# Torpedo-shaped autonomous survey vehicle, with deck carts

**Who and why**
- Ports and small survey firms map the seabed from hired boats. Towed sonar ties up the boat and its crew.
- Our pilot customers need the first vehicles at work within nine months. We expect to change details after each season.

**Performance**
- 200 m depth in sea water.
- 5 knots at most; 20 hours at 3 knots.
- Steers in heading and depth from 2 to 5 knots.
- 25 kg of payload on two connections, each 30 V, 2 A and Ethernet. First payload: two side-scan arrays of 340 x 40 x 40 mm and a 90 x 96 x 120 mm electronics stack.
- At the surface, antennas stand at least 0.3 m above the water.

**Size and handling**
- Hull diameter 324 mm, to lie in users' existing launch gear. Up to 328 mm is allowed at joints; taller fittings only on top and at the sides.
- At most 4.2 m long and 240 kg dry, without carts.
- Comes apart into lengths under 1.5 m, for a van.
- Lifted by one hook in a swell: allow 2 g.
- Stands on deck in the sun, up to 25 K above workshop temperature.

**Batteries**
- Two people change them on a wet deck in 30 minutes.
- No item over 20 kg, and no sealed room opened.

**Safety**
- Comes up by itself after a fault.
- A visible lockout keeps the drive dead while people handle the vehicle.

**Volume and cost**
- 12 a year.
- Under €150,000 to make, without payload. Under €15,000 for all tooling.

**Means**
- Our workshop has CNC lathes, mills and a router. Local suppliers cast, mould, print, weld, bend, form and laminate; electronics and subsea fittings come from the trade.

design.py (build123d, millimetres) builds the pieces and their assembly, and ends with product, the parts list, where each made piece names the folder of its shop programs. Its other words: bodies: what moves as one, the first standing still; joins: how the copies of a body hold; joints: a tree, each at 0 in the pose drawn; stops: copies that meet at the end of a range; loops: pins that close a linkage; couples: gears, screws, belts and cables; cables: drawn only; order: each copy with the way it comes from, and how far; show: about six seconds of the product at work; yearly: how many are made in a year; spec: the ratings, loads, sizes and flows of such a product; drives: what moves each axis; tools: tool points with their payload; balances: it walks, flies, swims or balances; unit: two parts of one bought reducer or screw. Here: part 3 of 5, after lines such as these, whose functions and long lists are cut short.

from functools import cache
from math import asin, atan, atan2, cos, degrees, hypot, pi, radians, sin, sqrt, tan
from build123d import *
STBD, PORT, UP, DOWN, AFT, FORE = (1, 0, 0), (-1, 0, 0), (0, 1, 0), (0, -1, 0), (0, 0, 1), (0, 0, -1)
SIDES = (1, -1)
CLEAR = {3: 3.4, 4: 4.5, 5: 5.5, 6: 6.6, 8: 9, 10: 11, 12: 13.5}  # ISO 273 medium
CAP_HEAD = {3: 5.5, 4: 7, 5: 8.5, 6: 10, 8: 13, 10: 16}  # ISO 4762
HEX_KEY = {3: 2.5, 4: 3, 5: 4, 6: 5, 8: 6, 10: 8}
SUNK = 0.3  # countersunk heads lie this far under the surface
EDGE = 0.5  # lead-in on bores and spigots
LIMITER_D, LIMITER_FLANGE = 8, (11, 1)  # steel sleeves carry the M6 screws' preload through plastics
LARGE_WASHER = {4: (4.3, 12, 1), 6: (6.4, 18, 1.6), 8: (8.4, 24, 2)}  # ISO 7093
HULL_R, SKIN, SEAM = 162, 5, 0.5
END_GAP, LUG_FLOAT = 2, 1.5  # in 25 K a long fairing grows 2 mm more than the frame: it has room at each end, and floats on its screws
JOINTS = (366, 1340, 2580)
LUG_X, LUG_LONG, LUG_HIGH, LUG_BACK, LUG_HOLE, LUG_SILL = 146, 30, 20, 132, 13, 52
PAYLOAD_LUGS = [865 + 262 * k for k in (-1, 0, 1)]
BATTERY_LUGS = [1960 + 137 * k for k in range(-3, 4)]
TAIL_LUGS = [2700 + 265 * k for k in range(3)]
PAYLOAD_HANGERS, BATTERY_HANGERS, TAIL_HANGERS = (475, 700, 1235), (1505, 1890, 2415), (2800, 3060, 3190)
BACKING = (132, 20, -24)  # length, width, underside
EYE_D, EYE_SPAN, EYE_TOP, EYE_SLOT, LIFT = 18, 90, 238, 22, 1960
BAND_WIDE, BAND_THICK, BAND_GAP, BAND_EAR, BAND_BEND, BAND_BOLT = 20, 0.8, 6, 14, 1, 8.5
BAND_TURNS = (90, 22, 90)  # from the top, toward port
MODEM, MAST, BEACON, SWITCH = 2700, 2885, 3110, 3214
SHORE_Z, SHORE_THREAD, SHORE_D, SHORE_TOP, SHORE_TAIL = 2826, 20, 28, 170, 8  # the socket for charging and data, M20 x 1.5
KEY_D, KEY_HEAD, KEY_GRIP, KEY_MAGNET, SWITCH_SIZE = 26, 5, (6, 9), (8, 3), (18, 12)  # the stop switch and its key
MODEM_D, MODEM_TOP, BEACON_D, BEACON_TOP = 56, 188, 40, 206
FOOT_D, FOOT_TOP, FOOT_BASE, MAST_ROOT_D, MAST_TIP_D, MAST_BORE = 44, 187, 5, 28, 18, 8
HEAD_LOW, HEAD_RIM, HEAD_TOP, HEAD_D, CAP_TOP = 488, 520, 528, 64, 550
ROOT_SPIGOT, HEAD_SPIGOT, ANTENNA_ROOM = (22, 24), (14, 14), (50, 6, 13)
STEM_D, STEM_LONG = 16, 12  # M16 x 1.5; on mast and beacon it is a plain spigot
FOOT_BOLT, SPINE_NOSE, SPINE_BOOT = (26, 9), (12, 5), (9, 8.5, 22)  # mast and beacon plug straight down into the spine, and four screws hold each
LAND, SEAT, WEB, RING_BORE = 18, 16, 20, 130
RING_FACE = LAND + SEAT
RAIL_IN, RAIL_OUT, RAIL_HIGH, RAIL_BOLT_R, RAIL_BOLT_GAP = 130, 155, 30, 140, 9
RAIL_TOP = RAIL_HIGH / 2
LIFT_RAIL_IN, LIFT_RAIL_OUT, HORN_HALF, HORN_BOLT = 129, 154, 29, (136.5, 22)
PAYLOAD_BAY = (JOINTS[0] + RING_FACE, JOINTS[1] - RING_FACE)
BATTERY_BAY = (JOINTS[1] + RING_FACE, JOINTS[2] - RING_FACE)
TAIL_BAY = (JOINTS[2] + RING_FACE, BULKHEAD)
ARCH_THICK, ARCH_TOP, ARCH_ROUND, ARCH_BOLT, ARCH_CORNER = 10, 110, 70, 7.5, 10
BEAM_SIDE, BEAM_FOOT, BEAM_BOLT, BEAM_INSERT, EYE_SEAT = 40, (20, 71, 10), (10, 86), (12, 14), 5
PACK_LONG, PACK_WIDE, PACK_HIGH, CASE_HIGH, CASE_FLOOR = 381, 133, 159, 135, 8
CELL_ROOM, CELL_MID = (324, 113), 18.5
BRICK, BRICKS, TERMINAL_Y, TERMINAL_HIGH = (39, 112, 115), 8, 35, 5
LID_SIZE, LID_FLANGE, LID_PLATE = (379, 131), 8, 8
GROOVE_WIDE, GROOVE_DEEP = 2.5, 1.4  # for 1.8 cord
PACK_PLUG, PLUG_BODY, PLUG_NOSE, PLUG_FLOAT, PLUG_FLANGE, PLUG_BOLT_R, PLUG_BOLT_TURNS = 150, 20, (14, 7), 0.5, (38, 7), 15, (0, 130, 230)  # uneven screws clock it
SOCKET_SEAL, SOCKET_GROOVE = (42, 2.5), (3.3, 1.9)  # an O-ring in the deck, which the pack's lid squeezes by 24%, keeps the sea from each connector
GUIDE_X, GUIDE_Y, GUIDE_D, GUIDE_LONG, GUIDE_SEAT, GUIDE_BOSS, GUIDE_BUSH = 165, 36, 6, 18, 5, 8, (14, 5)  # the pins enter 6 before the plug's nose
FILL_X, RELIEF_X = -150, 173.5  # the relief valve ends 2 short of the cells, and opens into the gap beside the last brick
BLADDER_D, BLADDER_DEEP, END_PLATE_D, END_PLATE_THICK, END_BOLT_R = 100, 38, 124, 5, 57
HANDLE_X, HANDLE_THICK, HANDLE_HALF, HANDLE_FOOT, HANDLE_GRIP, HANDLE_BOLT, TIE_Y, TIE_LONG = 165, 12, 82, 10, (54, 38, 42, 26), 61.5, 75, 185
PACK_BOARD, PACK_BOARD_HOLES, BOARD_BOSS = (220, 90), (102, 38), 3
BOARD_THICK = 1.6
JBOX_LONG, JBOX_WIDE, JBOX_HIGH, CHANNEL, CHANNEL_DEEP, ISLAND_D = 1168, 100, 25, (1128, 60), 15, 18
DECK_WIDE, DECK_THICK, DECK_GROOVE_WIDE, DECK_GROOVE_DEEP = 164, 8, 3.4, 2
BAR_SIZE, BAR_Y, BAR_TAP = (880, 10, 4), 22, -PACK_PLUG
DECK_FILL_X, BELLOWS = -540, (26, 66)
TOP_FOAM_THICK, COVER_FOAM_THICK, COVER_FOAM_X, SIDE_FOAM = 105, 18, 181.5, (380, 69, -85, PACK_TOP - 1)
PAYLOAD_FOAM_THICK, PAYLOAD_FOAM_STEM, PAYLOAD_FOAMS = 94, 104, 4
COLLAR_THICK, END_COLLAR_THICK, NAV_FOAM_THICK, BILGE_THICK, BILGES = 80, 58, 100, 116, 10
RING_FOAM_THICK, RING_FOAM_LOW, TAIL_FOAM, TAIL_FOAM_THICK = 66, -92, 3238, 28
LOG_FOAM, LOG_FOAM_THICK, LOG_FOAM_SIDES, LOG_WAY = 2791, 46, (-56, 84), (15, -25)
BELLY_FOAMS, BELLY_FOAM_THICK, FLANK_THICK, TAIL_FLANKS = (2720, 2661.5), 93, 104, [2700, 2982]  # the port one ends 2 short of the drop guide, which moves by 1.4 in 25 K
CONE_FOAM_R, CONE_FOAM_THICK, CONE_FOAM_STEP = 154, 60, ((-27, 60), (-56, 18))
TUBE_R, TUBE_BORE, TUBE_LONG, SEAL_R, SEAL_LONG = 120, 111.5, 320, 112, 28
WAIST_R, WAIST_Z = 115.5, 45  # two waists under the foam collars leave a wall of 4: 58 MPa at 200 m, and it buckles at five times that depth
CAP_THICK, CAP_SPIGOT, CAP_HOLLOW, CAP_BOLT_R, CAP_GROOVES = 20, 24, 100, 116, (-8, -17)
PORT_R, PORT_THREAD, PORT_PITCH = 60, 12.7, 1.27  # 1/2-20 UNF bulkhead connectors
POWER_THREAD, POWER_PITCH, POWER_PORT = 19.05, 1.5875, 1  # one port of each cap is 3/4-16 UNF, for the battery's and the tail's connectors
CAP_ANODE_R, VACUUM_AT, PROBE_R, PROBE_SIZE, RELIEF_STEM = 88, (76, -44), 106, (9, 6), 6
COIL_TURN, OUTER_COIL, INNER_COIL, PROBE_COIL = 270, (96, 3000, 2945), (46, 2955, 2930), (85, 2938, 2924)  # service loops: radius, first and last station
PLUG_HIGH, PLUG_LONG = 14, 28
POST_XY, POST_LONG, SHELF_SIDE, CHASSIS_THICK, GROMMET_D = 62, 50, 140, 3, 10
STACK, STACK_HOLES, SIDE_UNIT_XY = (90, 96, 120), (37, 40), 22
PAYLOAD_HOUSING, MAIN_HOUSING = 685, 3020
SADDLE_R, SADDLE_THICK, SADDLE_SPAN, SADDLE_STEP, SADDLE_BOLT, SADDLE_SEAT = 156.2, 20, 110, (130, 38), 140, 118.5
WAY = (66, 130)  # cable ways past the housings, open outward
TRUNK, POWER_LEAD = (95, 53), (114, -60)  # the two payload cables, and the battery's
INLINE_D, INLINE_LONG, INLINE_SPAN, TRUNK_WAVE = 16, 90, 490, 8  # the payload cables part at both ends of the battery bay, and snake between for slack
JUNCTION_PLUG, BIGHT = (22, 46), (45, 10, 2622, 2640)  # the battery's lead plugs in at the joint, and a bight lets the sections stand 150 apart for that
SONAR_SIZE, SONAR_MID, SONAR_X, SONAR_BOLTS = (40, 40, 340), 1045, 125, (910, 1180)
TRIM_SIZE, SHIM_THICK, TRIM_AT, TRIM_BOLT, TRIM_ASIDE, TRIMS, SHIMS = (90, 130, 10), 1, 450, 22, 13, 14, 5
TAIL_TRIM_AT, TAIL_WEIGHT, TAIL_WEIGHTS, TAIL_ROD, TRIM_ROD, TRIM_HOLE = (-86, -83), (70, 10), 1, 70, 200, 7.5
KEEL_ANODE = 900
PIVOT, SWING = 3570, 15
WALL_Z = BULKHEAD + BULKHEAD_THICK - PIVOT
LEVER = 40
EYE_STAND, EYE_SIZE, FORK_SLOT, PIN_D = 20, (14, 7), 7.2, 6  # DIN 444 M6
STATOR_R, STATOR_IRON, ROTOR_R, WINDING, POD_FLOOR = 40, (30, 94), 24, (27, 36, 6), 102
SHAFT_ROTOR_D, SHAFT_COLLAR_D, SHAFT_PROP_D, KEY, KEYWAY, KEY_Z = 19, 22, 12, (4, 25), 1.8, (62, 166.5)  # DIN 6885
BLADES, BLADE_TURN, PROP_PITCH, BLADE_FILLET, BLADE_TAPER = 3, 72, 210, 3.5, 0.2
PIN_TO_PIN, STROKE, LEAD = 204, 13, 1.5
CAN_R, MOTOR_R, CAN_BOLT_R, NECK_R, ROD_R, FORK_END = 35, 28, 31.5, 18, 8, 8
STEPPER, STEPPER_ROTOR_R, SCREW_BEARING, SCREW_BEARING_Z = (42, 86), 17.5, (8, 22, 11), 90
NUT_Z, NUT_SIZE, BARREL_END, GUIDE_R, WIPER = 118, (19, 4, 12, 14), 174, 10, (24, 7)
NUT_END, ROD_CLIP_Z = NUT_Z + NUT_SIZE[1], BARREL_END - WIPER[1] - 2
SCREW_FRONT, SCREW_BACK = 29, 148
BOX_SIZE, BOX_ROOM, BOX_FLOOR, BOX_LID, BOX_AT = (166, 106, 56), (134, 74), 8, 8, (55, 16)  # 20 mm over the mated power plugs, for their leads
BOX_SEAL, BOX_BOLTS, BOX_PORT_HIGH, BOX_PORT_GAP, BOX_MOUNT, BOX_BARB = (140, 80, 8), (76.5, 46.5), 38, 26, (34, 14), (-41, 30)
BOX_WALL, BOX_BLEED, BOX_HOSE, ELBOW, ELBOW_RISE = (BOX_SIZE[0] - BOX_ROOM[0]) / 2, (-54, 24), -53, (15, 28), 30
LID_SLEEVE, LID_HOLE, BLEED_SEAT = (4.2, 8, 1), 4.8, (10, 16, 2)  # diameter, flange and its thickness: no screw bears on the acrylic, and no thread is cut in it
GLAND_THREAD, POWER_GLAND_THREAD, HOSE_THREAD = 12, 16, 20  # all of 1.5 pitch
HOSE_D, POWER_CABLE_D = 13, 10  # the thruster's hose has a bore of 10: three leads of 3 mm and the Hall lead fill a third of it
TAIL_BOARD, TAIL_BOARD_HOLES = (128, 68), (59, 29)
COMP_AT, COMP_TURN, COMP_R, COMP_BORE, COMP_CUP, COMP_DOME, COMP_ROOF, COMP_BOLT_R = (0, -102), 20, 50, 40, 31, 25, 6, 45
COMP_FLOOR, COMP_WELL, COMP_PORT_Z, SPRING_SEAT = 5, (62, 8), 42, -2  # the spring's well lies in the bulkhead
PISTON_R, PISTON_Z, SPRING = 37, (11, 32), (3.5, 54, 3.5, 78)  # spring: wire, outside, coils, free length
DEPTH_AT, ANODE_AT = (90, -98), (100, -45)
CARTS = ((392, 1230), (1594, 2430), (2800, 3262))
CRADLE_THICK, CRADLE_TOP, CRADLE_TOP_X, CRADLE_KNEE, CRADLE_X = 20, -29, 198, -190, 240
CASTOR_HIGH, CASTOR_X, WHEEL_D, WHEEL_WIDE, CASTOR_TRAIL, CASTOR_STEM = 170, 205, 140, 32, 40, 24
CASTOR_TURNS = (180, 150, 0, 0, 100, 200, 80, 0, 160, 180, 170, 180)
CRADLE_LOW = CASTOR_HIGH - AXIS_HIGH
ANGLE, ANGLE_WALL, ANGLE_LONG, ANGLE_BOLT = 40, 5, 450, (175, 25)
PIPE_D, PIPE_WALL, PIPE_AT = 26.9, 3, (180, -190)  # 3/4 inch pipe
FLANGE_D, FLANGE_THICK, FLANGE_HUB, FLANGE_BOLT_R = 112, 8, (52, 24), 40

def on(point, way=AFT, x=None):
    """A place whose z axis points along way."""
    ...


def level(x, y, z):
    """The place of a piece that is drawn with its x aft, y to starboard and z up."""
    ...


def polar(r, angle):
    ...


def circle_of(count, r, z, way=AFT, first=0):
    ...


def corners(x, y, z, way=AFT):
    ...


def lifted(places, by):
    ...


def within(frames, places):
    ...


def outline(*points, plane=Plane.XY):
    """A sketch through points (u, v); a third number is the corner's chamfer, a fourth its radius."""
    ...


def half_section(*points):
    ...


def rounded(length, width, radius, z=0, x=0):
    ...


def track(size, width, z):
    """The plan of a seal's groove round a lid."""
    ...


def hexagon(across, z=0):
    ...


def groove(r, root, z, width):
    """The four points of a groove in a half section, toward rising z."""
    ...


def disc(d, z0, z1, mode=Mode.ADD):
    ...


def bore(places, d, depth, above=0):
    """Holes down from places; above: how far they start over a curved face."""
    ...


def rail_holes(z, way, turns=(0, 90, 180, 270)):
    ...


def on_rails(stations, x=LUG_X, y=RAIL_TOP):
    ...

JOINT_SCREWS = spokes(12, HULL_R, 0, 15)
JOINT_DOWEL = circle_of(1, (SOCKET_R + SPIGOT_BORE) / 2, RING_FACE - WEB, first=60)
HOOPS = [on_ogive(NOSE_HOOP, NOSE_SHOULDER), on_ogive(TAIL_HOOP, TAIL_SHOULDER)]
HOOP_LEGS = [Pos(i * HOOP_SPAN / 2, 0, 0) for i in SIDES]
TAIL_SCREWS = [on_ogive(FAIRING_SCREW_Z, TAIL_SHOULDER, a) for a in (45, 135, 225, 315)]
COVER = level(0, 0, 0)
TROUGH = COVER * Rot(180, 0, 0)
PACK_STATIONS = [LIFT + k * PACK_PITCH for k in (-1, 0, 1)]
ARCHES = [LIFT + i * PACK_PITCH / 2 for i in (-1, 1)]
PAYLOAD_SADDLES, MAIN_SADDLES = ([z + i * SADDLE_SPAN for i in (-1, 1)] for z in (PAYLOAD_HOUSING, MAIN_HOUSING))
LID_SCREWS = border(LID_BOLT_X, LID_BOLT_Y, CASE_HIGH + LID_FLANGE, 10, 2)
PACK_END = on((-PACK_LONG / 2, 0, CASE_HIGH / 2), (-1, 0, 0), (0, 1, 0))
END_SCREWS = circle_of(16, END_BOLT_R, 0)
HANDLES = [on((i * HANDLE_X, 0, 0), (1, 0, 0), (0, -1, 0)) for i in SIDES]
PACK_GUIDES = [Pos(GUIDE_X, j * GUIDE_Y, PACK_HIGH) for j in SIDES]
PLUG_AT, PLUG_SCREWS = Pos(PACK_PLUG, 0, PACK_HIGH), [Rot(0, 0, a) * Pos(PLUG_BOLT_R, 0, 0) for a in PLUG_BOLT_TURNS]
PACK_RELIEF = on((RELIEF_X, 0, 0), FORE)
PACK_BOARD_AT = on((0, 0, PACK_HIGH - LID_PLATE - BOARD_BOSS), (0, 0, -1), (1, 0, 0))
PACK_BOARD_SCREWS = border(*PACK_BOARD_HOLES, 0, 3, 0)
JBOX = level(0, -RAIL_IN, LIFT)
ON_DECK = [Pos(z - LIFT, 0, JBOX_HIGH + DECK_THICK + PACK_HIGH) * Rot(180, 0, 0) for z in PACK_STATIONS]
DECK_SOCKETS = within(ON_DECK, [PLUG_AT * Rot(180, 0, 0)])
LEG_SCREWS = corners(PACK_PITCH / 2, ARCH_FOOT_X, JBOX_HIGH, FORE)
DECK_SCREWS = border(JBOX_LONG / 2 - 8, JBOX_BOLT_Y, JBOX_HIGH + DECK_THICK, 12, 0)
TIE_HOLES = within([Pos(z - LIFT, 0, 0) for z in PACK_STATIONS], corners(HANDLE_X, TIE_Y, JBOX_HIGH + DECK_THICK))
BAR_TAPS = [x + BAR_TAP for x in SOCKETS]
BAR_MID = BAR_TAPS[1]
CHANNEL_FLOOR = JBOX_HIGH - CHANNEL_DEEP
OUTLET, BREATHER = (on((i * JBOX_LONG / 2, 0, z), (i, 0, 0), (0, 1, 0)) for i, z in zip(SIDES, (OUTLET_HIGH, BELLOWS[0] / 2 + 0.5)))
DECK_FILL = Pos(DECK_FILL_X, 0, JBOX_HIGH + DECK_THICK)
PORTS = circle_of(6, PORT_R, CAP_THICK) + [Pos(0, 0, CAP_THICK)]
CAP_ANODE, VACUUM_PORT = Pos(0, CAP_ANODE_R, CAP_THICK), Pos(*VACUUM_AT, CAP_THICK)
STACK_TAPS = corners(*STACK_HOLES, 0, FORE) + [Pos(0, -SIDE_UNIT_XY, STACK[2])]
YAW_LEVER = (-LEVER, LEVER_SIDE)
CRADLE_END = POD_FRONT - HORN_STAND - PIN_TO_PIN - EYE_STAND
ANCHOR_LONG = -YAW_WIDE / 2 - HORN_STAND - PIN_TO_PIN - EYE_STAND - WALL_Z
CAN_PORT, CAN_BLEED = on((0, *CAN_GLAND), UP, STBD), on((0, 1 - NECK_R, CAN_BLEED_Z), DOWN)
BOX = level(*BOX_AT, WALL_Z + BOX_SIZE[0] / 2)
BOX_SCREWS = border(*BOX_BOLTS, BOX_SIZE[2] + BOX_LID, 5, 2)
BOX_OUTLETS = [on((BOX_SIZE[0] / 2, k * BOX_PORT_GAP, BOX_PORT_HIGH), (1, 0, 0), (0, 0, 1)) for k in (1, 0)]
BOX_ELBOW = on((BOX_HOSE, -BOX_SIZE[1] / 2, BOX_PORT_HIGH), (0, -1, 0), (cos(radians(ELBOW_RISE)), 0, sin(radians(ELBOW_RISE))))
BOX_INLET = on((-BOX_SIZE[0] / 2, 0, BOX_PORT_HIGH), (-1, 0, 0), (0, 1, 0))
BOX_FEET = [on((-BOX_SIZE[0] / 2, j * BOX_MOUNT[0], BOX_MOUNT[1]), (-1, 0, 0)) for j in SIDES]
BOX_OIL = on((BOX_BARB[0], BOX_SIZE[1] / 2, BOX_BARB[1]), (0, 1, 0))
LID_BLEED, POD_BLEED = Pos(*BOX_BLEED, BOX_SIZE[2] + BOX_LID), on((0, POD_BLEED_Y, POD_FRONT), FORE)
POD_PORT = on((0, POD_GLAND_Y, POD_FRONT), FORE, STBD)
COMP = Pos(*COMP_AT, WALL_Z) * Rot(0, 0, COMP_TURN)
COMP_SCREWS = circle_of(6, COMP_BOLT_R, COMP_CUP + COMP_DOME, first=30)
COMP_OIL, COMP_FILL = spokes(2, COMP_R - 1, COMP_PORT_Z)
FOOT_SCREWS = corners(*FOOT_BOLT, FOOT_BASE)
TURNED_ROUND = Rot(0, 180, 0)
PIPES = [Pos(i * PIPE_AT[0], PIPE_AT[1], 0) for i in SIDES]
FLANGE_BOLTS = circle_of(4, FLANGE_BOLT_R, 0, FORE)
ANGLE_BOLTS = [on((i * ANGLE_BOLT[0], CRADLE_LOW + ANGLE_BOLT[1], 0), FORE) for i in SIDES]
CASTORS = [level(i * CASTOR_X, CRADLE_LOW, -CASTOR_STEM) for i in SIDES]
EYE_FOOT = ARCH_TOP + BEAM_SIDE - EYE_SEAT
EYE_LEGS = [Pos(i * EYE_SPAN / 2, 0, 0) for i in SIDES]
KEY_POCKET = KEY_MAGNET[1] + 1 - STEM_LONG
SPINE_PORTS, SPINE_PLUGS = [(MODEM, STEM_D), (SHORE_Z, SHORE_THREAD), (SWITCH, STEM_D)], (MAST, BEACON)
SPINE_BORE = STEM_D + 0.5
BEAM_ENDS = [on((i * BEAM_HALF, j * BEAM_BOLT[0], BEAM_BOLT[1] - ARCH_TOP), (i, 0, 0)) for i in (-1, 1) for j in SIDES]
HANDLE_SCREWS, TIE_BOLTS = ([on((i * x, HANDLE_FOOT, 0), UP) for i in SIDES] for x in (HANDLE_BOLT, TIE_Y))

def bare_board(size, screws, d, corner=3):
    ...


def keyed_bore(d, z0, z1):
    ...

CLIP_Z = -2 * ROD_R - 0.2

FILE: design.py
@cache
def make_clevis_pin():
    r = PIN_D / 2 - 0.02
    with BuildPart() as pin:
        revolve(half_section((0, CLIP_Z - 2.5), (r, CLIP_Z - 2.5, 0.4), *groove(r, 2.5, CLIP_Z - 0.4, 0.8), (r, 0), (4.5, 0), (4.5, 2, 0.4), (0, 2)), Axis.Z)  # groove for DIN 6799 5
    return pin.part


@cache
def make_driver_box():
    length, width, high = BOX_SIZE
    with BuildPart() as box:
        extrude(rounded(length, width, 6), high)
        extrude(rounded(*BOX_ROOM, 5, BOX_FLOOR + BOARD_BOSS), high, mode=Mode.SUBTRACT)
        for size in ((BOX_ROOM[0], 2 * TAIL_BOARD_HOLES[1] - 8), (2 * TAIL_BOARD_HOLES[0] - 8, BOX_ROOM[1])):  # leaves four corners for the board
            extrude(rounded(*size, 5, BOX_FLOOR), high, mode=Mode.SUBTRACT)
        extrude(track(BOX_SEAL, GROOVE_WIDE, high), -GROOVE_DEEP, mode=Mode.SUBTRACT)
        bore(corners(*TAIL_BOARD_HOLES, BOX_FLOOR + BOARD_BOSS), 3, 8)
        bore(lifted(BOX_SCREWS, -BOX_LID), 3, 10)
        bore([BOX_ELBOW], HOSE_THREAD, BOX_WALL + 1)
        bore(BOX_OUTLETS, GLAND_THREAD, BOX_WALL + 1)
        bore([BOX_INLET], POWER_GLAND_THREAD, BOX_WALL + 1)
        bore(BOX_FEET, 6, 12)
        bore([BOX_OIL], 10, BOX_WALL + 1)
    return box.part


@cache
def make_driver_lid():
    """Of cast sheet, milled, which leaves no stress in its edges."""
    with BuildPart() as lid:
        extrude(rounded(*BOX_SIZE[:2], 6, BOX_SIZE[2]), BOX_LID)
        bore(BOX_SCREWS, LID_HOLE, BOX_LID)
        bore([LID_BLEED], BLEED_SEAT[0] + 0.5, BOX_LID)
    return lid.part


@cache
def make_tail_board():
    return bare_board(TAIL_BOARD, corners(*TAIL_BOARD_HOLES, 0), 3.2, 4)


@cache
def make_compensator_cup():
    well, deep, seat = COMP_WELL[0] / 2 - 0.1, COMP_WELL[1], SPRING[1] / 2 + 1
    with BuildPart() as cup:
        revolve(half_section(
            (3, -deep), (well, -deep, EDGE), (well, 0), (COMP_R, 0, EDGE), (COMP_R, COMP_CUP), (COMP_BORE + 2.2, COMP_CUP), (COMP_BORE + 2.2, COMP_CUP - 0.8), (COMP_BORE, COMP_CUP - 0.8),
            (COMP_BORE, COMP_FLOOR), (seat, COMP_FLOOR), (seat, SPRING_SEAT), (3, SPRING_SEAT)), Axis.Z)
        bore(lifted(COMP_SCREWS, -COMP_DOME), CLEAR[4], COMP_CUP)
    return cup.part


@cache
def make_compensator_dome():
    top = COMP_CUP + COMP_DOME
    with BuildPart() as dome:
        revolve(half_section((COMP_BORE, COMP_CUP), (COMP_R, COMP_CUP), (COMP_R, top, EDGE), (0, top), (0, top - COMP_ROOF), (COMP_BORE, top - COMP_ROOF)), Axis.Z)
        bore(COMP_SCREWS, CLEAR[4], COMP_DOME)
        bore([COMP_OIL], 10, COMP_R - COMP_BORE + 1)
        bore([COMP_FILL], 8, COMP_R - COMP_BORE + 1)
        bore([COMP_OIL, COMP_FILL], 16, 0, 2)
    return dome.part


@cache
def make_compensator_piston():
    low, top = PISTON_Z
    with BuildPart() as piston:
        revolve(half_section((SPRING[1] / 2 + 1, low, EDGE), (PISTON_R, low, EDGE), (PISTON_R, top, 0, 1), (0, top), (0, top - 4), (SPRING[1] / 2 + 1, top - 4)), Axis.Z)
    return piston.part


SPRING_FITTED = PISTON_Z[1] - 4 - SPRING_SEAT


@cache
def make_compensator_spring():
    """140 N on the piston: the oil stands 30 kPa over the sea, and 19 when the last of it is gone."""
    return sleeve(SPRING[1] - 2 * SPRING[0], SPRING[1], SPRING_FITTED)


# ---------------------------------------------------------------- deck carts


@cache
def make_cart_cradle():
    side = [(CRADLE_X, CRADLE_LOW), (CRADLE_X, CRADLE_KNEE), (CRADLE_TOP_X, CRADLE_TOP)]
    with BuildPart() as plate:
        extrude(outline(*side, *[(-x, y) for x, y in side[::-1]]), CRADLE_THICK)
        disc(2 * HULL_R + 0.1, 0, CRADLE_THICK, Mode.SUBTRACT)
        bore(lifted(PIPES, CRADLE_THICK), PIPE_D + 1.1, CRADLE_THICK)
        bore(within(PIPES, FLANGE_BOLTS) + ANGLE_BOLTS, CLEAR[8], CRADLE_THICK)
        bore([on((i * PIPE_AT[0], CRADLE_TOP - 19, 0), FORE) for i in SIDES], 7, CRADLE_THICK)  # for lashings
    return plate.part


@cache
def make_cart_angle():
    a, w, y = ANGLE, ANGLE_WALL, CRADLE_LOW
    with BuildPart() as angle:
        extrude(outline((y, 0), (y + a, 0), (y + a, w), (y + w, w), (y + w, a), (y, a), plane=Plane.YZ), ANGLE_LONG / 2, both=True)
        bore(within([TURNED_ROUND], lifted(ANGLE_BOLTS, w)), CLEAR[8], w)
        bore(within([TURNED_ROUND], lifted(CASTORS, w)), CLEAR[12], w)
    return angle.part


def pipe(cart):
    reach = FLANGE_HUB[1]
    return sleeve(PIPE_D - 2 * PIPE_WALL, PIPE_D, cart[1] - cart[0] + CRADLE_THICK + 2 * reach)


@cache
def make_long_pipe():
    return pipe(CARTS[0])


@cache
def make_short_pipe():
    return pipe(CARTS[2])


# ---------------------------------------------------------------- bought parts


@cache
def sleeve(inner, outer, length):
    with BuildPart() as part:
        disc(outer, 0, length)
        if inner:
            disc(inner, 0, length, Mode.SUBTRACT)
    return part.part


@cache
def turned(*points):
    with BuildPart() as part:
        revolve(half_section(*points), Axis.Z)
    return part.part


@cache
def cap_screw(d, length):
    with BuildPart() as screw:
        revolve(half_section((0, -length), (d / 2, -length, d / 10), (d / 2, 0), (CAP_HEAD[d] / 2, 0), (CAP_HEAD[d] / 2, d, d / 12), (0, d)), Axis.Z)
        extrude(hexagon(HEX_KEY[d], d), -0.55 * d, mode=Mode.SUBTRACT)
    return screw.part


@cache
def flush_screw(d, length):
    with BuildPart() as screw:
        revolve(half_section((0, -length), (d / 2, -length, d / 10), (d / 2, -0.62 * d), (1.12 * d, 0), (0, 0)), Axis.Z)
        extrude(hexagon(HEX_KEY[d] * 0.8), -0.44 * d, mode=Mode.SUBTRACT)
    return screw.part


@cache
def hex_bolt(d, length):
    with BuildPart() as bolt:
        extrude(hexagon(13), 5.3)
        disc(d, -length, 0)
    return bolt.part


@cache
def set_screw(d, length, key):
    with BuildPart() as screw:
        revolve(half_section((0, -length), (d / 2, -length, 0.6), (d / 2, 0), (0, 0)), Axis.Z)
        extrude(hexagon(key), -length / 2.5, mode=Mode.SUBTRACT)
    return screw.part


@cache
def nut(d, across, high):
    with BuildPart() as part:
        extrude(hexagon(across), high)
        disc(d, 0, high, Mode.SUBTRACT)
    return part.part


def threaded_rod(length):
    return turned((0, -length), (3, -length), (3, 0), (0, 0))


@cache
def lock_nut(d, across, high):
    with BuildPart() as part:
        add(nut(d, across, high))
        disc(0.9 * across, high, high + 1.8)
        disc(d, 0, high + 1.8, Mode.SUBTRACT)
    return part.part


@cache
def dowel(d, length):
    return turned((0, 0), (d / 2, 0, 0.4), (d / 2, length, 0.4), (0, length))


@cache
def o_ring(inner, cord):
    with BuildPart() as ring:
        Torus((inner + cord) / 2, cord / 2)
    return ring.part


@cache
def lid_ring(size, cord):
    """An O-ring as it lies in a lid's groove, from the groove's floor up."""
    with BuildPart() as ring:
        with BuildSketch(Plane.XZ):
            with Locations((size[0] / 2, cord / 2)):
                Circle(cord / 2)
        sweep(path=rounded(*size, cord / 2).wire())
    return ring.part


@cache
def circlip(inner, outer, thick, gap):
    with BuildPart() as clip:
        disc(outer, 0, thick)
        disc(inner, 0, thick, Mode.SUBTRACT)
        Box(outer, gap, 3 * thick, align=(Align.MIN, Align.CENTER, Align.CENTER), mode=Mode.SUBTRACT)
    return clip.part


def inner_ring(d, outer, width):
    return sleeve(d, round(d + 0.32 * (outer - d), 1), width)


def outer_ring(d, outer, width):
    r = round(d + 0.32 * (outer - d), 1) / 2 + 0.25
    return turned((r, 0), (outer / 2, 0, 0.3), (outer / 2, width, 0.3), (r, width))


def lip_seal(d, outer, width):
    return turned((d / 2 + 1.5, 0), (outer / 2, 0, 0.4), (outer / 2, width), (d / 2 + 1, width), (d / 2 - 0.6, 0.7 * width), (d / 2 - 0.6, 0.3 * width))


@cache
def parallel_key():
    with BuildPart() as key:
        with BuildSketch():
            SlotOverall(KEY[1], KEY[0])
        extrude(amount=KEY[0])
    return key.part


@cache
def eye_bolt():
    with BuildPart() as eye:
        disc(6, -EYE_STAND - 10, -5)
        Cylinder(EYE_SIZE[0] / 2, EYE_SIZE[1], rotation=(0, 90, 0))
        Cylinder(PIN_D / 2, EYE_SIZE[1], rotation=(0, 90, 0), mode=Mode.SUBTRACT)
    return eye.part


@cache
def fitting(thread, stem, across, body, length, way):
    """A gland, barb, valve or plug: threaded stem, hexagon, body."""
    with BuildPart() as part:
        disc(thread, -stem, 0)
        extrude(hexagon(across), 4)
        disc(body, 0, length)
        if way:
            disc(way, -stem, length, Mode.SUBTRACT)
    return part.part


GLAND_LONG, GLAND_STEM, BARB_LONG = 20, 8, 18


@cache
def wet_connector(thread, across, boot):
    """A bulkhead socket with its keyed right-angle plug; the cable leaves along x."""
    with BuildPart() as part:
        disc(thread, -CAP_THICK, 0)
        extrude(hexagon(across), 5)
        disc(across + 1, 5, PLUG_HIGH + boot)
        with Locations(on((0, 0, PLUG_HIGH), STBD)):
            Cone(boot, boot - 2.5, PLUG_LONG, align=(Align.CENTER, Align.CENTER, Align.MIN))
    return part.part


@cache
def hose_elbow():
    """The hose leaves along x."""
    high, reach = ELBOW
    with BuildPart() as part:
        add(fitting(HOSE_THREAD, GLAND_STEM, 24, 21, high + 10.5, 0))
        with Locations(on((0, 0, high), STBD)):
            Cylinder(9.5, reach, align=(Align.CENTER, Align.CENTER, Align.MIN))
        bore([on((reach, 0, high), STBD)], 9, reach)
        disc(12, -GLAND_STEM, high + 6, Mode.SUBTRACT)
    return part.part


def shore_socket():
    """With its cap on; its lead plugs in from below."""
    r, long, top = SHORE_THREAD / 2, RAIL_OUT - RAIL_IN, SHORE_TOP - RAIL_OUT
    return turned((0, -long - SHORE_TAIL), (7, -long - SHORE_TAIL), (7, -long), (r, -long, 1), (r, 0), (SHORE_D / 2, 0), (SHORE_D / 2, top, 0, 2), (0, top))


MAST_SOCKET = 12  # deep in the foot's bore


def mast_socket():
    (d, under), r = SPINE_NOSE, MAST_BORE / 2 - 0.05
    return turned((0, -under), (d / 2, -under, 1), (d / 2, 0), (r, 0), (r, MAST_SOCKET, EDGE), (0, MAST_SOCKET))


@cache
def spine_plug():
    """It stands in the spine from below, and its lead leaves the boot along y."""
    (wide, high, long), top = SPINE_BOOT, RAIL_OUT - RAIL_IN - STEM_LONG - 0.2
    with BuildPart() as part:
        disc(SPINE_BORE - 0.2, 0, top)
        bore([Pos(0, 0, top)], SPINE_NOSE[0], SPINE_NOSE[1] - 0.2)
        with Locations((0, (long - wide) / 2, -high / 2)):
            Box(wide, long + wide, high)
    return part.part


@cache
def beacon():
    (d, under), r = SPINE_NOSE, STEM_D / 2 - 0.1
    with BuildPart() as part:
        revolve(half_section((0, -STEM_LONG - under), (d / 2, -STEM_LONG - under, 1), (d / 2, -STEM_LONG), (r, -STEM_LONG, 1), (r, 0), (HEAD_D / 2, 0), (HEAD_D / 2, FOOT_BASE, EDGE),
                             (BEACON_D / 2, FOOT_BASE), (BEACON_D / 2, BEACON_TOP - RAIL_OUT, 0, 5), (0, BEACON_TOP - RAIL_OUT)), Axis.Z)
        bore(FOOT_SCREWS, CLEAR[4], FOOT_BASE)
    return part.part


def inline_connector():
    r, half = INLINE_D / 2, INLINE_LONG / 2
    return turned((0, -half), (5, -half), (r, 20 - half), (r, half - 20), (5, half), (0, half))


@cache
def junction_connector():
    d, long = JUNCTION_PLUG
    with BuildPart() as part:
        add(fitting(POWER_GLAND_THREAD, GLAND_STEM, 19, 19, 10, 0))
        revolve(half_section((0, 10), (d / 2, 10), (d / 2, long - 12), (POWER_CABLE_D / 2 + 1, long), (0, long)), Axis.Z)
    return part.part


@cache
def post():
    with BuildPart() as part:
        extrude(hexagon(7), POST_LONG)
        disc(4, -8, 0)
        bore([Pos(0, 0, POST_LONG)], 4, 12)
    return part.part


def stemmed(d, high, corner):
    """A transducer or sensor on an M16 x 1.5 stem."""
    return turned((0, -STEM_LONG), (STEM_D / 2, -STEM_LONG, 1), (STEM_D / 2, 0), (d / 2, 0), (d / 2, high, 0, corner), (0, high))


@cache
def brick():
    with BuildPart() as part:
        extrude(rounded(BRICK[0] - 0.2, BRICK[1], 5), BRICK[2])
        with Locations(*[(0, j * TERMINAL_Y, BRICK[2]) for j in SIDES]):
            Cylinder(6, 2 * TERMINAL_HIGH)
    return part.part


def bladder():
    r, deep = BLADDER_D / 2, BLADDER_DEEP - END_PLATE_THICK - 12
    return turned((0, -deep), (r - 6, -deep, 0, 6), (r - 1, -2), (r + 3.6, -2), (r + 3.6, 0), (r - 2.8, 0), (r - 7.7, 2 - deep, 0, 4), (0, 2 - deep))


def diaphragm():
    top, fold = PISTON_Z[1], COMP_CUP - 10
    return turned((0, top), (PISTON_R - 0.5, top, 0, 1), (PISTON_R - 0.5, fold, 0, 1.2), (COMP_BORE, fold, 0, 1.2), (COMP_BORE, COMP_CUP - 1), (COMP_BORE + 2, COMP_CUP - 1), (COMP_BORE + 2, COMP_CUP),
                  (COMP_BORE - 1, COMP_CUP), (COMP_BORE - 1, fold + 1), (PISTON_R + 1, fold + 1), (PISTON_R + 1, top + 1, 0, 2), (0, top + 1))


def bellows():
    d, length = BELLOWS
    folds = [(d / 2 - 3 * (k % 2), z) for k, z in enumerate(range(10, length + 1, 4))]
    return turned((0, -GLAND_STEM), (GLAND_THREAD / 2, -GLAND_STEM), (GLAND_THREAD / 2, 0), (d / 2, 0), *folds, (0, length))


def flanged(bore_d, d, flange, thick, length):
    return turned((bore_d / 2, thick), (bore_d / 2, -length), (d / 2, -length, d / 25), (d / 2, 0), (flange / 2, 0), (flange / 2, thick))


def limiter(length):
    return flanged(CLEAR[6], LIMITER_D, *LIMITER_FLANGE, length)


@cache
def oval_limiter(length):
    flange, thick = LIMITER_FLANGE
    with BuildPart() as part:
        for d, low, high, mode in ((LIMITER_D, -length, 0, Mode.ADD), (flange, 0, thick, Mode.ADD), (CLEAR[6], -length, thick, Mode.SUBTRACT)):
            with BuildSketch(Plane.XY.offset(low)):
                SlotCenterToCenter(2 * LUG_FLOAT, d)
            extrude(amount=high - low, mode=mode)
    return part.part


def grommet():
    r, under = GROMMET_D / 2 + 0.15, -CHASSIS_THICK
    return turned((3.5, 0), (3.5, under - 1.5), (r + 2, under - 1.5), (r + 2, under), (r, under), (r, 0, 0.4))


def blind_mate(plate, *face):
    """Either half of a pack's connector, flanged to the inside of its plate."""
    r, (flange, thick) = PLUG_BODY / 2 - 0.05, PLUG_FLANGE
    with BuildPart() as part:
        revolve(half_section((0, -plate - thick), (flange / 2, -plate - thick), (flange / 2, -plate), (r, -plate), (r, 0), *face), Axis.Z)
        bore(lifted(PLUG_SCREWS, -plate), 3, thick - 1)
    return part.part


def pack_plug():
    d, long = PLUG_NOSE
    return blind_mate(LID_PLATE, (d / 2, 0), (d / 2, long, 1), (0, long))


def deck_socket():
    r, long = PLUG_NOSE[0] / 2 + PLUG_FLOAT, PLUG_NOSE[1]
    return blind_mate(DECK_THICK, (r, 0, 1), (r, -long), (0, -long))


@cache
def instrument(d, length, corner, holes_r, first):
    """A can that is bolted by its face at z = 0; its cable leaves at the side."""
    with BuildPart() as part:
        revolve(half_section((0, 0), (d / 2, 0), (d / 2, length, corner), (0, length)), Axis.Z)
        bore(circle_of(4, holes_r, 0, FORE, first) if holes_r else [on((0, 0, 0), FORE)], 5 if holes_r else 6, 14)
    return part.part


@cache
def sonar():
    with BuildPart() as array:
        Box(*SONAR_SIZE)
        bore([on((SADDLE_BOLT - 3 - SONAR_X, SONAR_SIZE[1] / 2, z - SONAR_MID), UP) for z in SONAR_BOLTS], 6, 20)
    return array.part


@cache
def board_stack(length, width, high, cards):
    """Cards on four corner posts, over a base plate."""
    with BuildPart() as stack:
        Box(length, width, 10, align=(Align.CENTER, Align.CENTER, Align.MIN))
        with Locations(*corners(*STACK_HOLES, high / 2)):
            Cylinder(4, high)
        with Locations(*[(0, 0, high * k / cards - 1) for k in range(1, cards + 1)]):
            Box(length, width, 2)
        with Locations((0, 0, high / 2)):
            Box(length / 2, 0.6 * width, high)
        bore(STACK_TAPS, 4, 10)
    return stack.part


def thruster_stator():
    (a, b), (inner, outer, end) = STATOR_IRON, WINDING
    return turned((ROTOR_R + 0.7, a), (inner, a), (inner, a - end, 0, 2), (outer, a - end, 0, 2), (outer, a), (STATOR_R - 0.02, a), (STATOR_R - 0.02, b),
                  (outer, b), (outer, b + end, 0, 2), (inner, b + end, 0, 2), (inner, b), (ROTOR_R + 0.7, b))


@cache
def thruster_rotor():
    with BuildPart() as rotor:
        disc(2 * ROTOR_R, *STATOR_IRON)
        keyed_bore(SHAFT_ROTOR_D, *STATOR_IRON)
    return rotor.part


ROTOR_FRONT = STEPPER[0] + 1


def stepper_rotor():
    return turned((4, ROTOR_FRONT), (STEPPER_ROTOR_R, ROTOR_FRONT), (STEPPER_ROTOR_R, STEPPER[1] - 2), (5.8, STEPPER[1] - 2), (5.8, SCREW_BEARING_Z), (4, SCREW_BEARING_Z))


def lead_screw():
    collar = SCREW_BEARING_Z + SCREW_BEARING[2]
    return turned((0, SCREW_FRONT), (3, SCREW_FRONT, EDGE), (3, ROTOR_FRONT + 1), (4, ROTOR_FRONT + 1, 0.3), (4, collar), (5.5, collar), (5.5, collar + 3), (3.95, collar + 3), (3.95, SCREW_BACK, EDGE), (0, SCREW_BACK))


def lead_nut():
    flange, _, body, length = NUT_SIZE
    return turned((4, NUT_Z), (flange / 2, NUT_Z), (flange / 2, NUT_END), (body / 2, NUT_END), (body / 2, NUT_END + length, EDGE), (4, NUT_END + length))


FLANGE_SET = Rot(0, 0, 135) * on((0, FLANGE_HUB[0] / 2, (FLANGE_THICK + FLANGE_HUB[1]) / 2), UP)

@cache
def pipe_flange():
    with BuildPart() as flange:
        revolve(half_section((PIPE_D / 2 + 0.05, 0), (FLANGE_D / 2, 0), (FLANGE_D / 2, FLANGE_THICK, 0, 3), (FLANGE_HUB[0] / 2, FLANGE_THICK, 0, 2),
                             (FLANGE_HUB[0] / 2, FLANGE_HUB[1], 0, 3), (PIPE_D / 2 + 0.05, FLANGE_HUB[1])), Axis.Z)
        bore(FLANGE_BOLTS, CLEAR[8], FLANGE_THICK)
        bore([FLANGE_SET], 8, FLANGE_HUB[0] / 2)
    return flange.part


AXLE = on((CASTOR_TRAIL, 0, WHEEL_D / 2 - CASTOR_HIGH), (0, 1, 0))


@cache
def castor_fork():
    axle, half = AXLE.position.Z, WHEEL_WIDE / 2 + 3
    with BuildPart() as part:
        disc(12, 0, 20)
        disc(72, -20, 0)
        extrude(outline((-32, -16), (-22, -50), (CASTOR_TRAIL - 12, axle - 14, 0, 8), (CASTOR_TRAIL + 16, axle - 14, 0, 10), (CASTOR_TRAIL + 8, -16), plane=Plane.XZ), half + 3, both=True)
        with Locations((0, 0, -24)):
            Box(WHEEL_D, 2 * half, WHEEL_D, align=(Align.CENTER, Align.CENTER, Align.MAX), mode=Mode.SUBTRACT)
        extrude(outline((40, -24), (90, -24), (112, -40), (114, -37), (91, -20), (40, -20), plane=Plane.XZ), half - 4, both=True)  # brake pedal
        with Locations(AXLE):
            Cylinder(6, 2 * half + 14)
    return part.part


def castor_wheel():
    half, rim = WHEEL_WIDE / 2, WHEEL_D / 2 - 11
    side = [(6.05, half + 2.5), (16, half + 2.5), (20, 7), (rim - 10, 7), (rim - 6, half), (rim, half)]
    return turned(*side, *[(r, -z) for r, z in side[::-1]])


def castor_tyre():
    half, rim = WHEEL_WIDE / 2, WHEEL_D / 2 - 11
    return turned((rim, -half), (WHEEL_D / 2, -half, 0, 8), (WHEEL_D / 2, half, 0, 8), (rim, half))


# ---------------------------------------------------------------- where every copy lies, in the hull's frame

HERE, GIMBAL, TURNED_OVER = Pos(), Pos(0, 0, PIVOT), Rot(180, 0, 0)
STATIONS = [Pos(0, 0, z) for z in JOINTS]
PACKS = within([JBOX], ON_DECK)
UNDER_BOX = within([JBOX], [p * TURNED_OVER for p in lifted(DECK_SCREWS, -JBOX_HIGH - DECK_THICK)])
ROTOR = GIMBAL * Rot(0, 0, BLADE_TURN)
DRIVER, COMPENSATOR = GIMBAL * BOX, GIMBAL * COMP
ACTUATORS = [GIMBAL * on((*YAW_LEVER, WALL_Z + ANCHOR_LONG + EYE_STAND), AFT, UP), GIMBAL * on((0, -LEVER, CRADLE_END + EYE_STAND), AFT, PORT)]
BARRELS = [ACTUATORS[0] * Rot(0, 0, 90), ACTUATORS[1]]  # each with its bleed screw on top
PINS = within(ACTUATORS, [on((ROD_R, 0, z), STBD) for z in (0, PIN_TO_PIN)])
MAIN_FRONT, MAIN_BACK, PAYLOAD_FRONT, PAYLOAD_BACK = CAPS = [
    on((0, 0, z + i * TUBE_LONG / 2), (0, 0, i), x) for z, i, x in ((MAIN_HOUSING, -1, STBD), (MAIN_HOUSING, 1, PORT), (PAYLOAD_HOUSING, -1, STBD), (PAYLOAD_HOUSING, 1, STBD))]
PORT_CAPS = [MAIN_FRONT, MAIN_BACK, PAYLOAD_BACK]
SHELVES = [cap * on((0, 0, -POST_LONG), FORE, STBD) for cap in PORT_CAPS]
STACK_TOP = SHELVES[1] * Pos(0, 0, CHASSIS_THICK + STACK[2])
SADDLES = [Pos(0, 0, z) * Rot(0, 0, a) for zs in (PAYLOAD_SADDLES, MAIN_SADDLES) for a in (180, 0) for z in zs]
PLATES = [Pos(0, 0, z) for cart in CARTS for z in cart]
FLANGES = within(within(PLATES, PIPES), [TURNED_OVER, Pos(0, 0, CRADLE_THICK)])
WHEELS = [p * Rot(0, 0, a) for p, a in zip(within(PLATES, CASTORS), CASTOR_TURNS)]
BANDS = [p * Rot(0, 0, a) for p, a in zip(STATIONS, BAND_TURNS)]
BRICK_X = [CELL_MID + (k - (BRICKS - 1) / 2) * BRICK[0] for k in range(BRICKS)]
BEAM = level(0, ARCH_TOP, LIFT)
FOAM_SLICES = [Pos(0, 0, k * TOP_FOAM_THICK) for k in (-1, 0, 1)]
BAND_NUT = BAND_GAP / 2 + BAND_THICK
TRIM_TOP = TRIMS * TRIM_SIZE[2] - RAIL_IN
END_COLLAR_Z = SADDLE_SPAN + SADDLE_THICK / 2 + 1
ANODES = [GIMBAL * Pos(*ANODE_AT, WALL_Z), level(0, -RAIL_IN, KEEL_ANODE), *within(PORT_CAPS, [CAP_ANODE])]
TAIL_TRIM = GIMBAL * Pos(*TAIL_TRIM_AT, WALL_Z)
PROBES = [on((0, -PROBE_R, cap.position.Z - CAP_SPIGOT), FORE) for cap in PORT_CAPS[1:]]
HANGERS = on_rails(PAYLOAD_HANGERS + BATTERY_HANGERS + TAIL_HANGERS)
UPPER_FLANKS = [z for z in ((a + b) / 2 for a, b in zip(BATTERY_LUGS, BATTERY_LUGS[1:])) if abs(z - BATTERY_HANGERS[1]) > FLANK_THICK]
LOWER_FLANKS = [(a + b) / 2 + (k - (count - 1) / 2) * FLANK_THICK for a, b, count in zip(BATTERY_HANGERS, BATTERY_HANGERS[1:], (3, 4)) for k in range(count)]


def plug(cap, angle, toward):
    """The connector in a cap's port at that angle (None: the middle one), with its cable leaving toward (x, y)."""
    at = Vector(*((0, 0) if angle is None else polar(PORT_R, angle)), (cap * Pos(0, 0, CAP_THICK)).position.Z)
    return on(at, Plane(cap).z_dir, (toward[0] - at.X, toward[1] - at.Y, 0))


def mirrored(point):
    return -point[0], *point[1:]


INS_LEAD, MODEM_LEAD, UNDER_SPINE, SPARE_WAY = (32, 98), (-30, 100), RAIL_IN - SHORE_TAIL, 300
TAIL_LEAD, TAIL_BEND, SONAR_LEAD = (BOX_AT[0], BOX_AT[1] + BOX_PORT_HIGH), (28, -12), (SONAR_X - SONAR_SIZE[0] / 2, -RAIL_TOP - SONAR_SIZE[1] / 2)
PLUG_TABLE = {
    "payload A": (MAIN_FRONT, 0, TRUNK), "inertial unit": (MAIN_FRONT, 60, INS_LEAD), "modem": (MAIN_FRONT, 120, MODEM_LEAD), "payload B": (MAIN_FRONT, 180, mirrored(TRUNK)),
    "log": (MAIN_FRONT, 240, LOG_WAY), "battery": (MAIN_FRONT, 300, POWER_LEAD), "shore": (MAIN_FRONT, None, (0, UNDER_SPINE)),
    "depth": (MAIN_BACK, 0, DEPTH_AT), "beacon": (MAIN_BACK, 60, WAY), "mast": (MAIN_BACK, 120, mirrored(WAY)), "release": (MAIN_BACK, 180, (-WAY[0], -WAY[1])),
    "tail": (MAIN_BACK, 240, TAIL_BEND), "switch": (MAIN_BACK, None, (0, RAIL_IN - SWITCH_SIZE[1])),
    "interface A": (PAYLOAD_BACK, 0, TRUNK), "interface B": (PAYLOAD_BACK, 180, mirrored(TRUNK)),
    "starboard sonar": (PAYLOAD_BACK, 300, SONAR_LEAD), "port sonar": (PAYLOAD_BACK, 240, mirrored(SONAR_LEAD))}
PLUGS = {name: plug(*row) for name, row in PLUG_TABLE.items()}
POWER_PLUGS = ("battery", "tail")
# On the power board, the front cap's leads plug in from below, straight behind their connectors; the others from above, where their service loops end
REAR_WAYS = {name: SPARE_WAY if angle is None else angle for name, (cap, angle, _) in PLUG_TABLE.items() if cap is MAIN_BACK}
STACK_LEADS = {"processor stack": (28, 0, 0), "compass": (0, SIDE_UNIT_XY, 12), "emergency battery": (0, -SIDE_UNIT_XY, 40)}
POWER_TERMINALS = {
    **{name: tuple(PLUGS[name].position)[:2] for name, row in PLUG_TABLE.items() if row[0] is MAIN_FRONT}, **{name: polar(PORT_R, angle - COIL_TURN) for name, angle in REAR_WAYS.items()},
    **{name: (y, x) for name, (x, y, _) in STACK_LEADS.items()}, "leak probe": (-45, 45)}


def lugs(stations, turn=0):
    return [Pos(0, 0, z) * Rot(0, 0, turn) * Rot(0, a, 0) for z in stations for a in (0, 180)]


def on_spine(z, y=RAIL_OUT):
    return [on((0, y, z), UP, AFT)]


def flush(places):
    return lifted(places, -SUNK)


SPINE_SEATS = [on((0, RAIL_IN, z), UP, x) for z, x in zip(SPINE_PLUGS, (FORE, AFT))]
KEELED, SPINED = (0, 180, 270), (0, 180, 90)
AT = {
    "Nose": [HERE], "Nose lug": [Pos(0, 0, JOINTS[0] - RING_FACE) * Rot(0, 0, 90 * k) for k in range(4)],
    "Nose screw": rail_holes(JOINTS[0] - RING_FACE + WEB, AFT),
    "Hoop": HOOPS, "Hoop backing": HOOPS, "Hoop sleeve": within(HOOPS, [p * on((0, 0, BACKING[2]), FORE) for p in HOOP_LEGS]),
    "Payload cover": [COVER], "Battery cover": [COVER], "Tail cover": [COVER], "Payload trough": [TROUGH], "Battery trough": [TROUGH], "Tail trough": [TROUGH],
    "Cover lug": lugs(PAYLOAD_LUGS + BATTERY_LUGS + TAIL_LUGS), "Cover sleeve": on_rails(PAYLOAD_LUGS + BATTERY_LUGS + TAIL_LUGS, y=RAIL_TOP + LUG_HIGH),
    "Trough lug": lugs(PAYLOAD_HANGERS + BATTERY_HANGERS + TAIL_HANGERS, 180), "Trough washer": HANGERS, "Trough screw": lifted(HANGERS, LARGE_WASHER[6][2]),
    "Tail screw": flush(TAIL_SCREWS),
    "Socket ring": STATIONS, "Spigot ring": STATIONS, "Joint screw": flush(within(STATIONS, JOINT_SCREWS)), "Joint dowel": within(STATIONS, lifted(JOINT_DOWEL, -8)),
    "Band": BANDS, "Band screw": within(BANDS, [on((BAND_NUT, HULL_R + BAND_BOLT, 0), STBD)]), "Band nut": within(BANDS, [on((-BAND_NUT, HULL_R + BAND_BOLT, 0), PORT, AFT)]),
    "Payload rail": [HERE, Rot(0, 0, 180)], "Battery rail": [HERE, Rot(0, 0, 180)], "Tail rail": [HERE, Rot(0, 0, 180)],
    "Payload keel": [Rot(0, 0, 270)], "Battery keel": [Rot(0, 0, 270)], "Tail spine": [Rot(0, 0, 90)],
    "Rail screw": [p for bay in (PAYLOAD_BAY, BATTERY_BAY) for p in rail_holes(bay[0] - WEB, FORE, KEELED) + rail_holes(bay[1] + WEB, AFT, KEELED)] + rail_holes(TAIL_BAY[0] - WEB, FORE, SPINED),
    "Horn screw": [p for bay in (PAYLOAD_BAY, BATTERY_BAY) for p in corners(*HORN_BOLT, bay[0] - WEB, FORE) + corners(*HORN_BOLT, bay[1] + WEB)],
    "Bay arch": [Pos(0, 0, ARCHES[0]) * TURNED_ROUND, Pos(0, 0, ARCHES[1])], "Arch screw": [on((i * (LIFT_RAIL_OUT - SUNK), j * ARCH_BOLT, z), (i, 0, 0)) for z in ARCHES for i in SIDES for j in SIDES],
    "Leg screw": within([JBOX], flush(LEG_SCREWS)), "Beam insert": within([BEAM], lifted(BEAM_ENDS, -BEAM_INSERT[1] - SUNK)),
    "Lift beam": [BEAM], "Beam screw": within([BEAM], flush(lifted(BEAM_ENDS, ARCH_THICK))), "Lift eye": [level(0, EYE_FOOT, LIFT)], "Eye screw": within([BEAM], [p * TURNED_OVER for p in EYE_LEGS]),
    "Top foam": within([Pos(0, 0, z) for z in PACK_STATIONS[::2]], FOAM_SLICES), "Middle foam": lifted(FOAM_SLICES, LIFT), "Side foam": lugs(PACK_STATIONS),
    "Cover foam": lugs([z + i * COVER_FOAM_X for z in PACK_STATIONS for i in SIDES]),
    "Payload foam": [Pos(0, 0, PAYLOAD_BAY[1] - (k + 0.5) * PAYLOAD_FOAM_THICK) for k in range(PAYLOAD_FOAMS)],
    "Bilge foam": lugs([LIFT + (k - (BILGES - 1) / 2) * BILGE_THICK for k in range(BILGES)]), "Nav foam": lugs([TAIL_BAY[0] + 1 + k * NAV_FOAM_THICK for k in (0.5, 1.5)]),
    "Collar foam": [Pos(0, 0, MAIN_HOUSING + dz) * Rot(0, 0, a) for a in (180, 0) for dz in (i * WAIST_Z - COLLAR_THICK / 2 for i in (-1, 1))],
    "End foam": [Pos(0, 0, MAIN_HOUSING + dz) * Rot(0, 0, a) for dz, a in ((END_COLLAR_Z, 0), (END_COLLAR_Z, 180), (-END_COLLAR_Z - END_COLLAR_THICK, 180))],
    "Ring foam": STATIONS[1:], "Log foam": [Pos(0, 0, LOG_FOAM)], "Cone foam": lifted([GIMBAL], WALL_Z + CONE_FOAM_THICK / 2), "Tail foam": lugs([TAIL_FOAM]) + lugs([TAIL_FOAM], 180),
    "Flank foam": lugs(UPPER_FLANKS) + lugs(LOWER_FLANKS + TAIL_FLANKS, 180), "Belly foam": [Pos(0, 0, z) * Rot(0, a, 0) for z, a in zip(BELLY_FOAMS, (0, 180))],
    # mast
    "Mast foot": on_spine(MAST), "Mast": on_spine(MAST, FOOT_TOP), "Mast head": on_spine(MAST, HEAD_LOW), "Mast cap": on_spine(MAST, HEAD_TOP),
    "Antenna": on_spine(MAST, HEAD_TOP - ANTENNA_ROOM[1]), "Mast socket": on_spine(MAST, RAIL_OUT - STEM_LONG), "Modem transducer": on_spine(MODEM), "Beacon": on_spine(BEACON),
    "Spine plug": SPINE_SEATS, "Foot screw": within(on_spine(MAST) + on_spine(BEACON), FOOT_SCREWS),
    "Shore socket": on_spine(SHORE_Z), "Magnetic switch": [on((0, RAIL_IN, SWITCH), DOWN, AFT)], "Switch key": on_spine(SWITCH), "Key magnet": on_spine(SWITCH, RAIL_OUT + KEY_POCKET - KEY_MAGNET[1]),
    # packs
    "Pack case": PACKS, "Pack lid": PACKS, "Lid ring": within(PACKS, [Pos(0, 0, CASE_HIGH + GROOVE_DEEP) * TURNED_OVER]), "Lid screw": within(PACKS, LID_SCREWS),
    "Pack end plate": within(PACKS, [PACK_END]), "Bladder": within(PACKS, lifted([PACK_END], 0.4 - END_PLATE_THICK)), "End plate screw": within(PACKS, within([PACK_END], flush(END_SCREWS))),
    "Brick": within(PACKS, [Pos(x, 0, CASE_FLOOR) for x in BRICK_X]), "Pack board": within(PACKS, [PACK_BOARD_AT]),
    "Pack board screw": within(PACKS, within([PACK_BOARD_AT], lifted(PACK_BOARD_SCREWS, BOARD_THICK))),
    "Guide bush": within(PACKS, PACK_GUIDES), "Pack plug": within(PACKS, [PLUG_AT]), "Plug screw": within(within(PACKS, [PLUG_AT]) + within([JBOX], DECK_SOCKETS), flush(PLUG_SCREWS)),
    "Fill plug": within(PACKS, [Pos(FILL_X, 0, PACK_HIGH)]) + [JBOX * DECK_FILL],
    "Relief valve": within(PACKS, [PACK_RELIEF]) + within(PORT_CAPS[1:], PORTS[2:3]),
    "Pack handle": within(PACKS, HANDLES), "Handle screw": within(within(PACKS, HANDLES), HANDLE_SCREWS),
    "Tie rod": within(within(PACKS, HANDLES), lifted(TIE_BOLTS, TIE_LONG - HANDLE_FOOT - PACK_HIGH - DECK_THICK)), "Tie nut": within(within(PACKS, HANDLES), TIE_BOLTS), "Jam nut": within([JBOX], TIE_HOLES),
    # junction box
    "Junction box": [JBOX], "Pack deck": [JBOX], "Deck ring": [JBOX * Pos(0, 0, JBOX_HIGH - DECK_GROOVE_DEEP)], "Deck screw": within([JBOX], flush(DECK_SCREWS)),
    "Deck washer": UNDER_BOX, "Deck nut": lifted(UNDER_BOX, LARGE_WASHER[4][2]), "Deck socket": within([JBOX], DECK_SOCKETS), "Guide pin": within(PACKS, lifted(PACK_GUIDES, GUIDE_SEAT - GUIDE_LONG)),
    "Bus bar": [JBOX * Pos(BAR_MID, j * BAR_Y, CHANNEL_FLOOR) for j in SIDES], "Bar screw": [JBOX * Pos(x, j * BAR_Y, CHANNEL_FLOOR + BAR_SIZE[2]) for x in BAR_TAPS for j in SIDES],
    "Keel screw": [on((0, SUNK - RAIL_OUT, LIFT), DOWN)], "Oil bellows": [JBOX * BREATHER], "Socket seal": within([JBOX], lifted(DECK_SOCKETS, SOCKET_SEAL[1] / 2 - SOCKET_GROOVE[1])),
    "Junction connector": [JBOX * OUTLET], "Inline connector": [Pos(i * TRUNK[0], TRUNK[1], LIFT + k * INLINE_SPAN) for k in (-1, 1) for i in SIDES],
    "Power gland": [DRIVER * BOX_INLET], "Hose gland": [GIMBAL * POD_PORT], "Gland": within([DRIVER], BOX_OUTLETS) + within(ACTUATORS, [CAN_PORT]),
    # housings
    "Housing tube": [Pos(0, 0, MAIN_HOUSING), Pos(0, 0, PAYLOAD_HOUSING)], "Port cap": PORT_CAPS, "Blank cap": [PAYLOAD_FRONT],
    "Cap ring": within(CAPS, [Pos(0, 0, z) for z in CAP_GROOVES]), "Cap screw": within(CAPS, circle_of(8, CAP_BOLT_R, CAP_THICK)),
    "Wet connector": [place for name, place in PLUGS.items() if name not in POWER_PLUGS], "Power connector": [PLUGS[name] for name in POWER_PLUGS],
    "Port plug": within(PORT_CAPS, [VACUUM_PORT]) + [PAYLOAD_BACK * PORTS[6]], "Large port plug": [PAYLOAD_BACK * PORTS[POWER_PORT]], "Leak probe": PROBES,
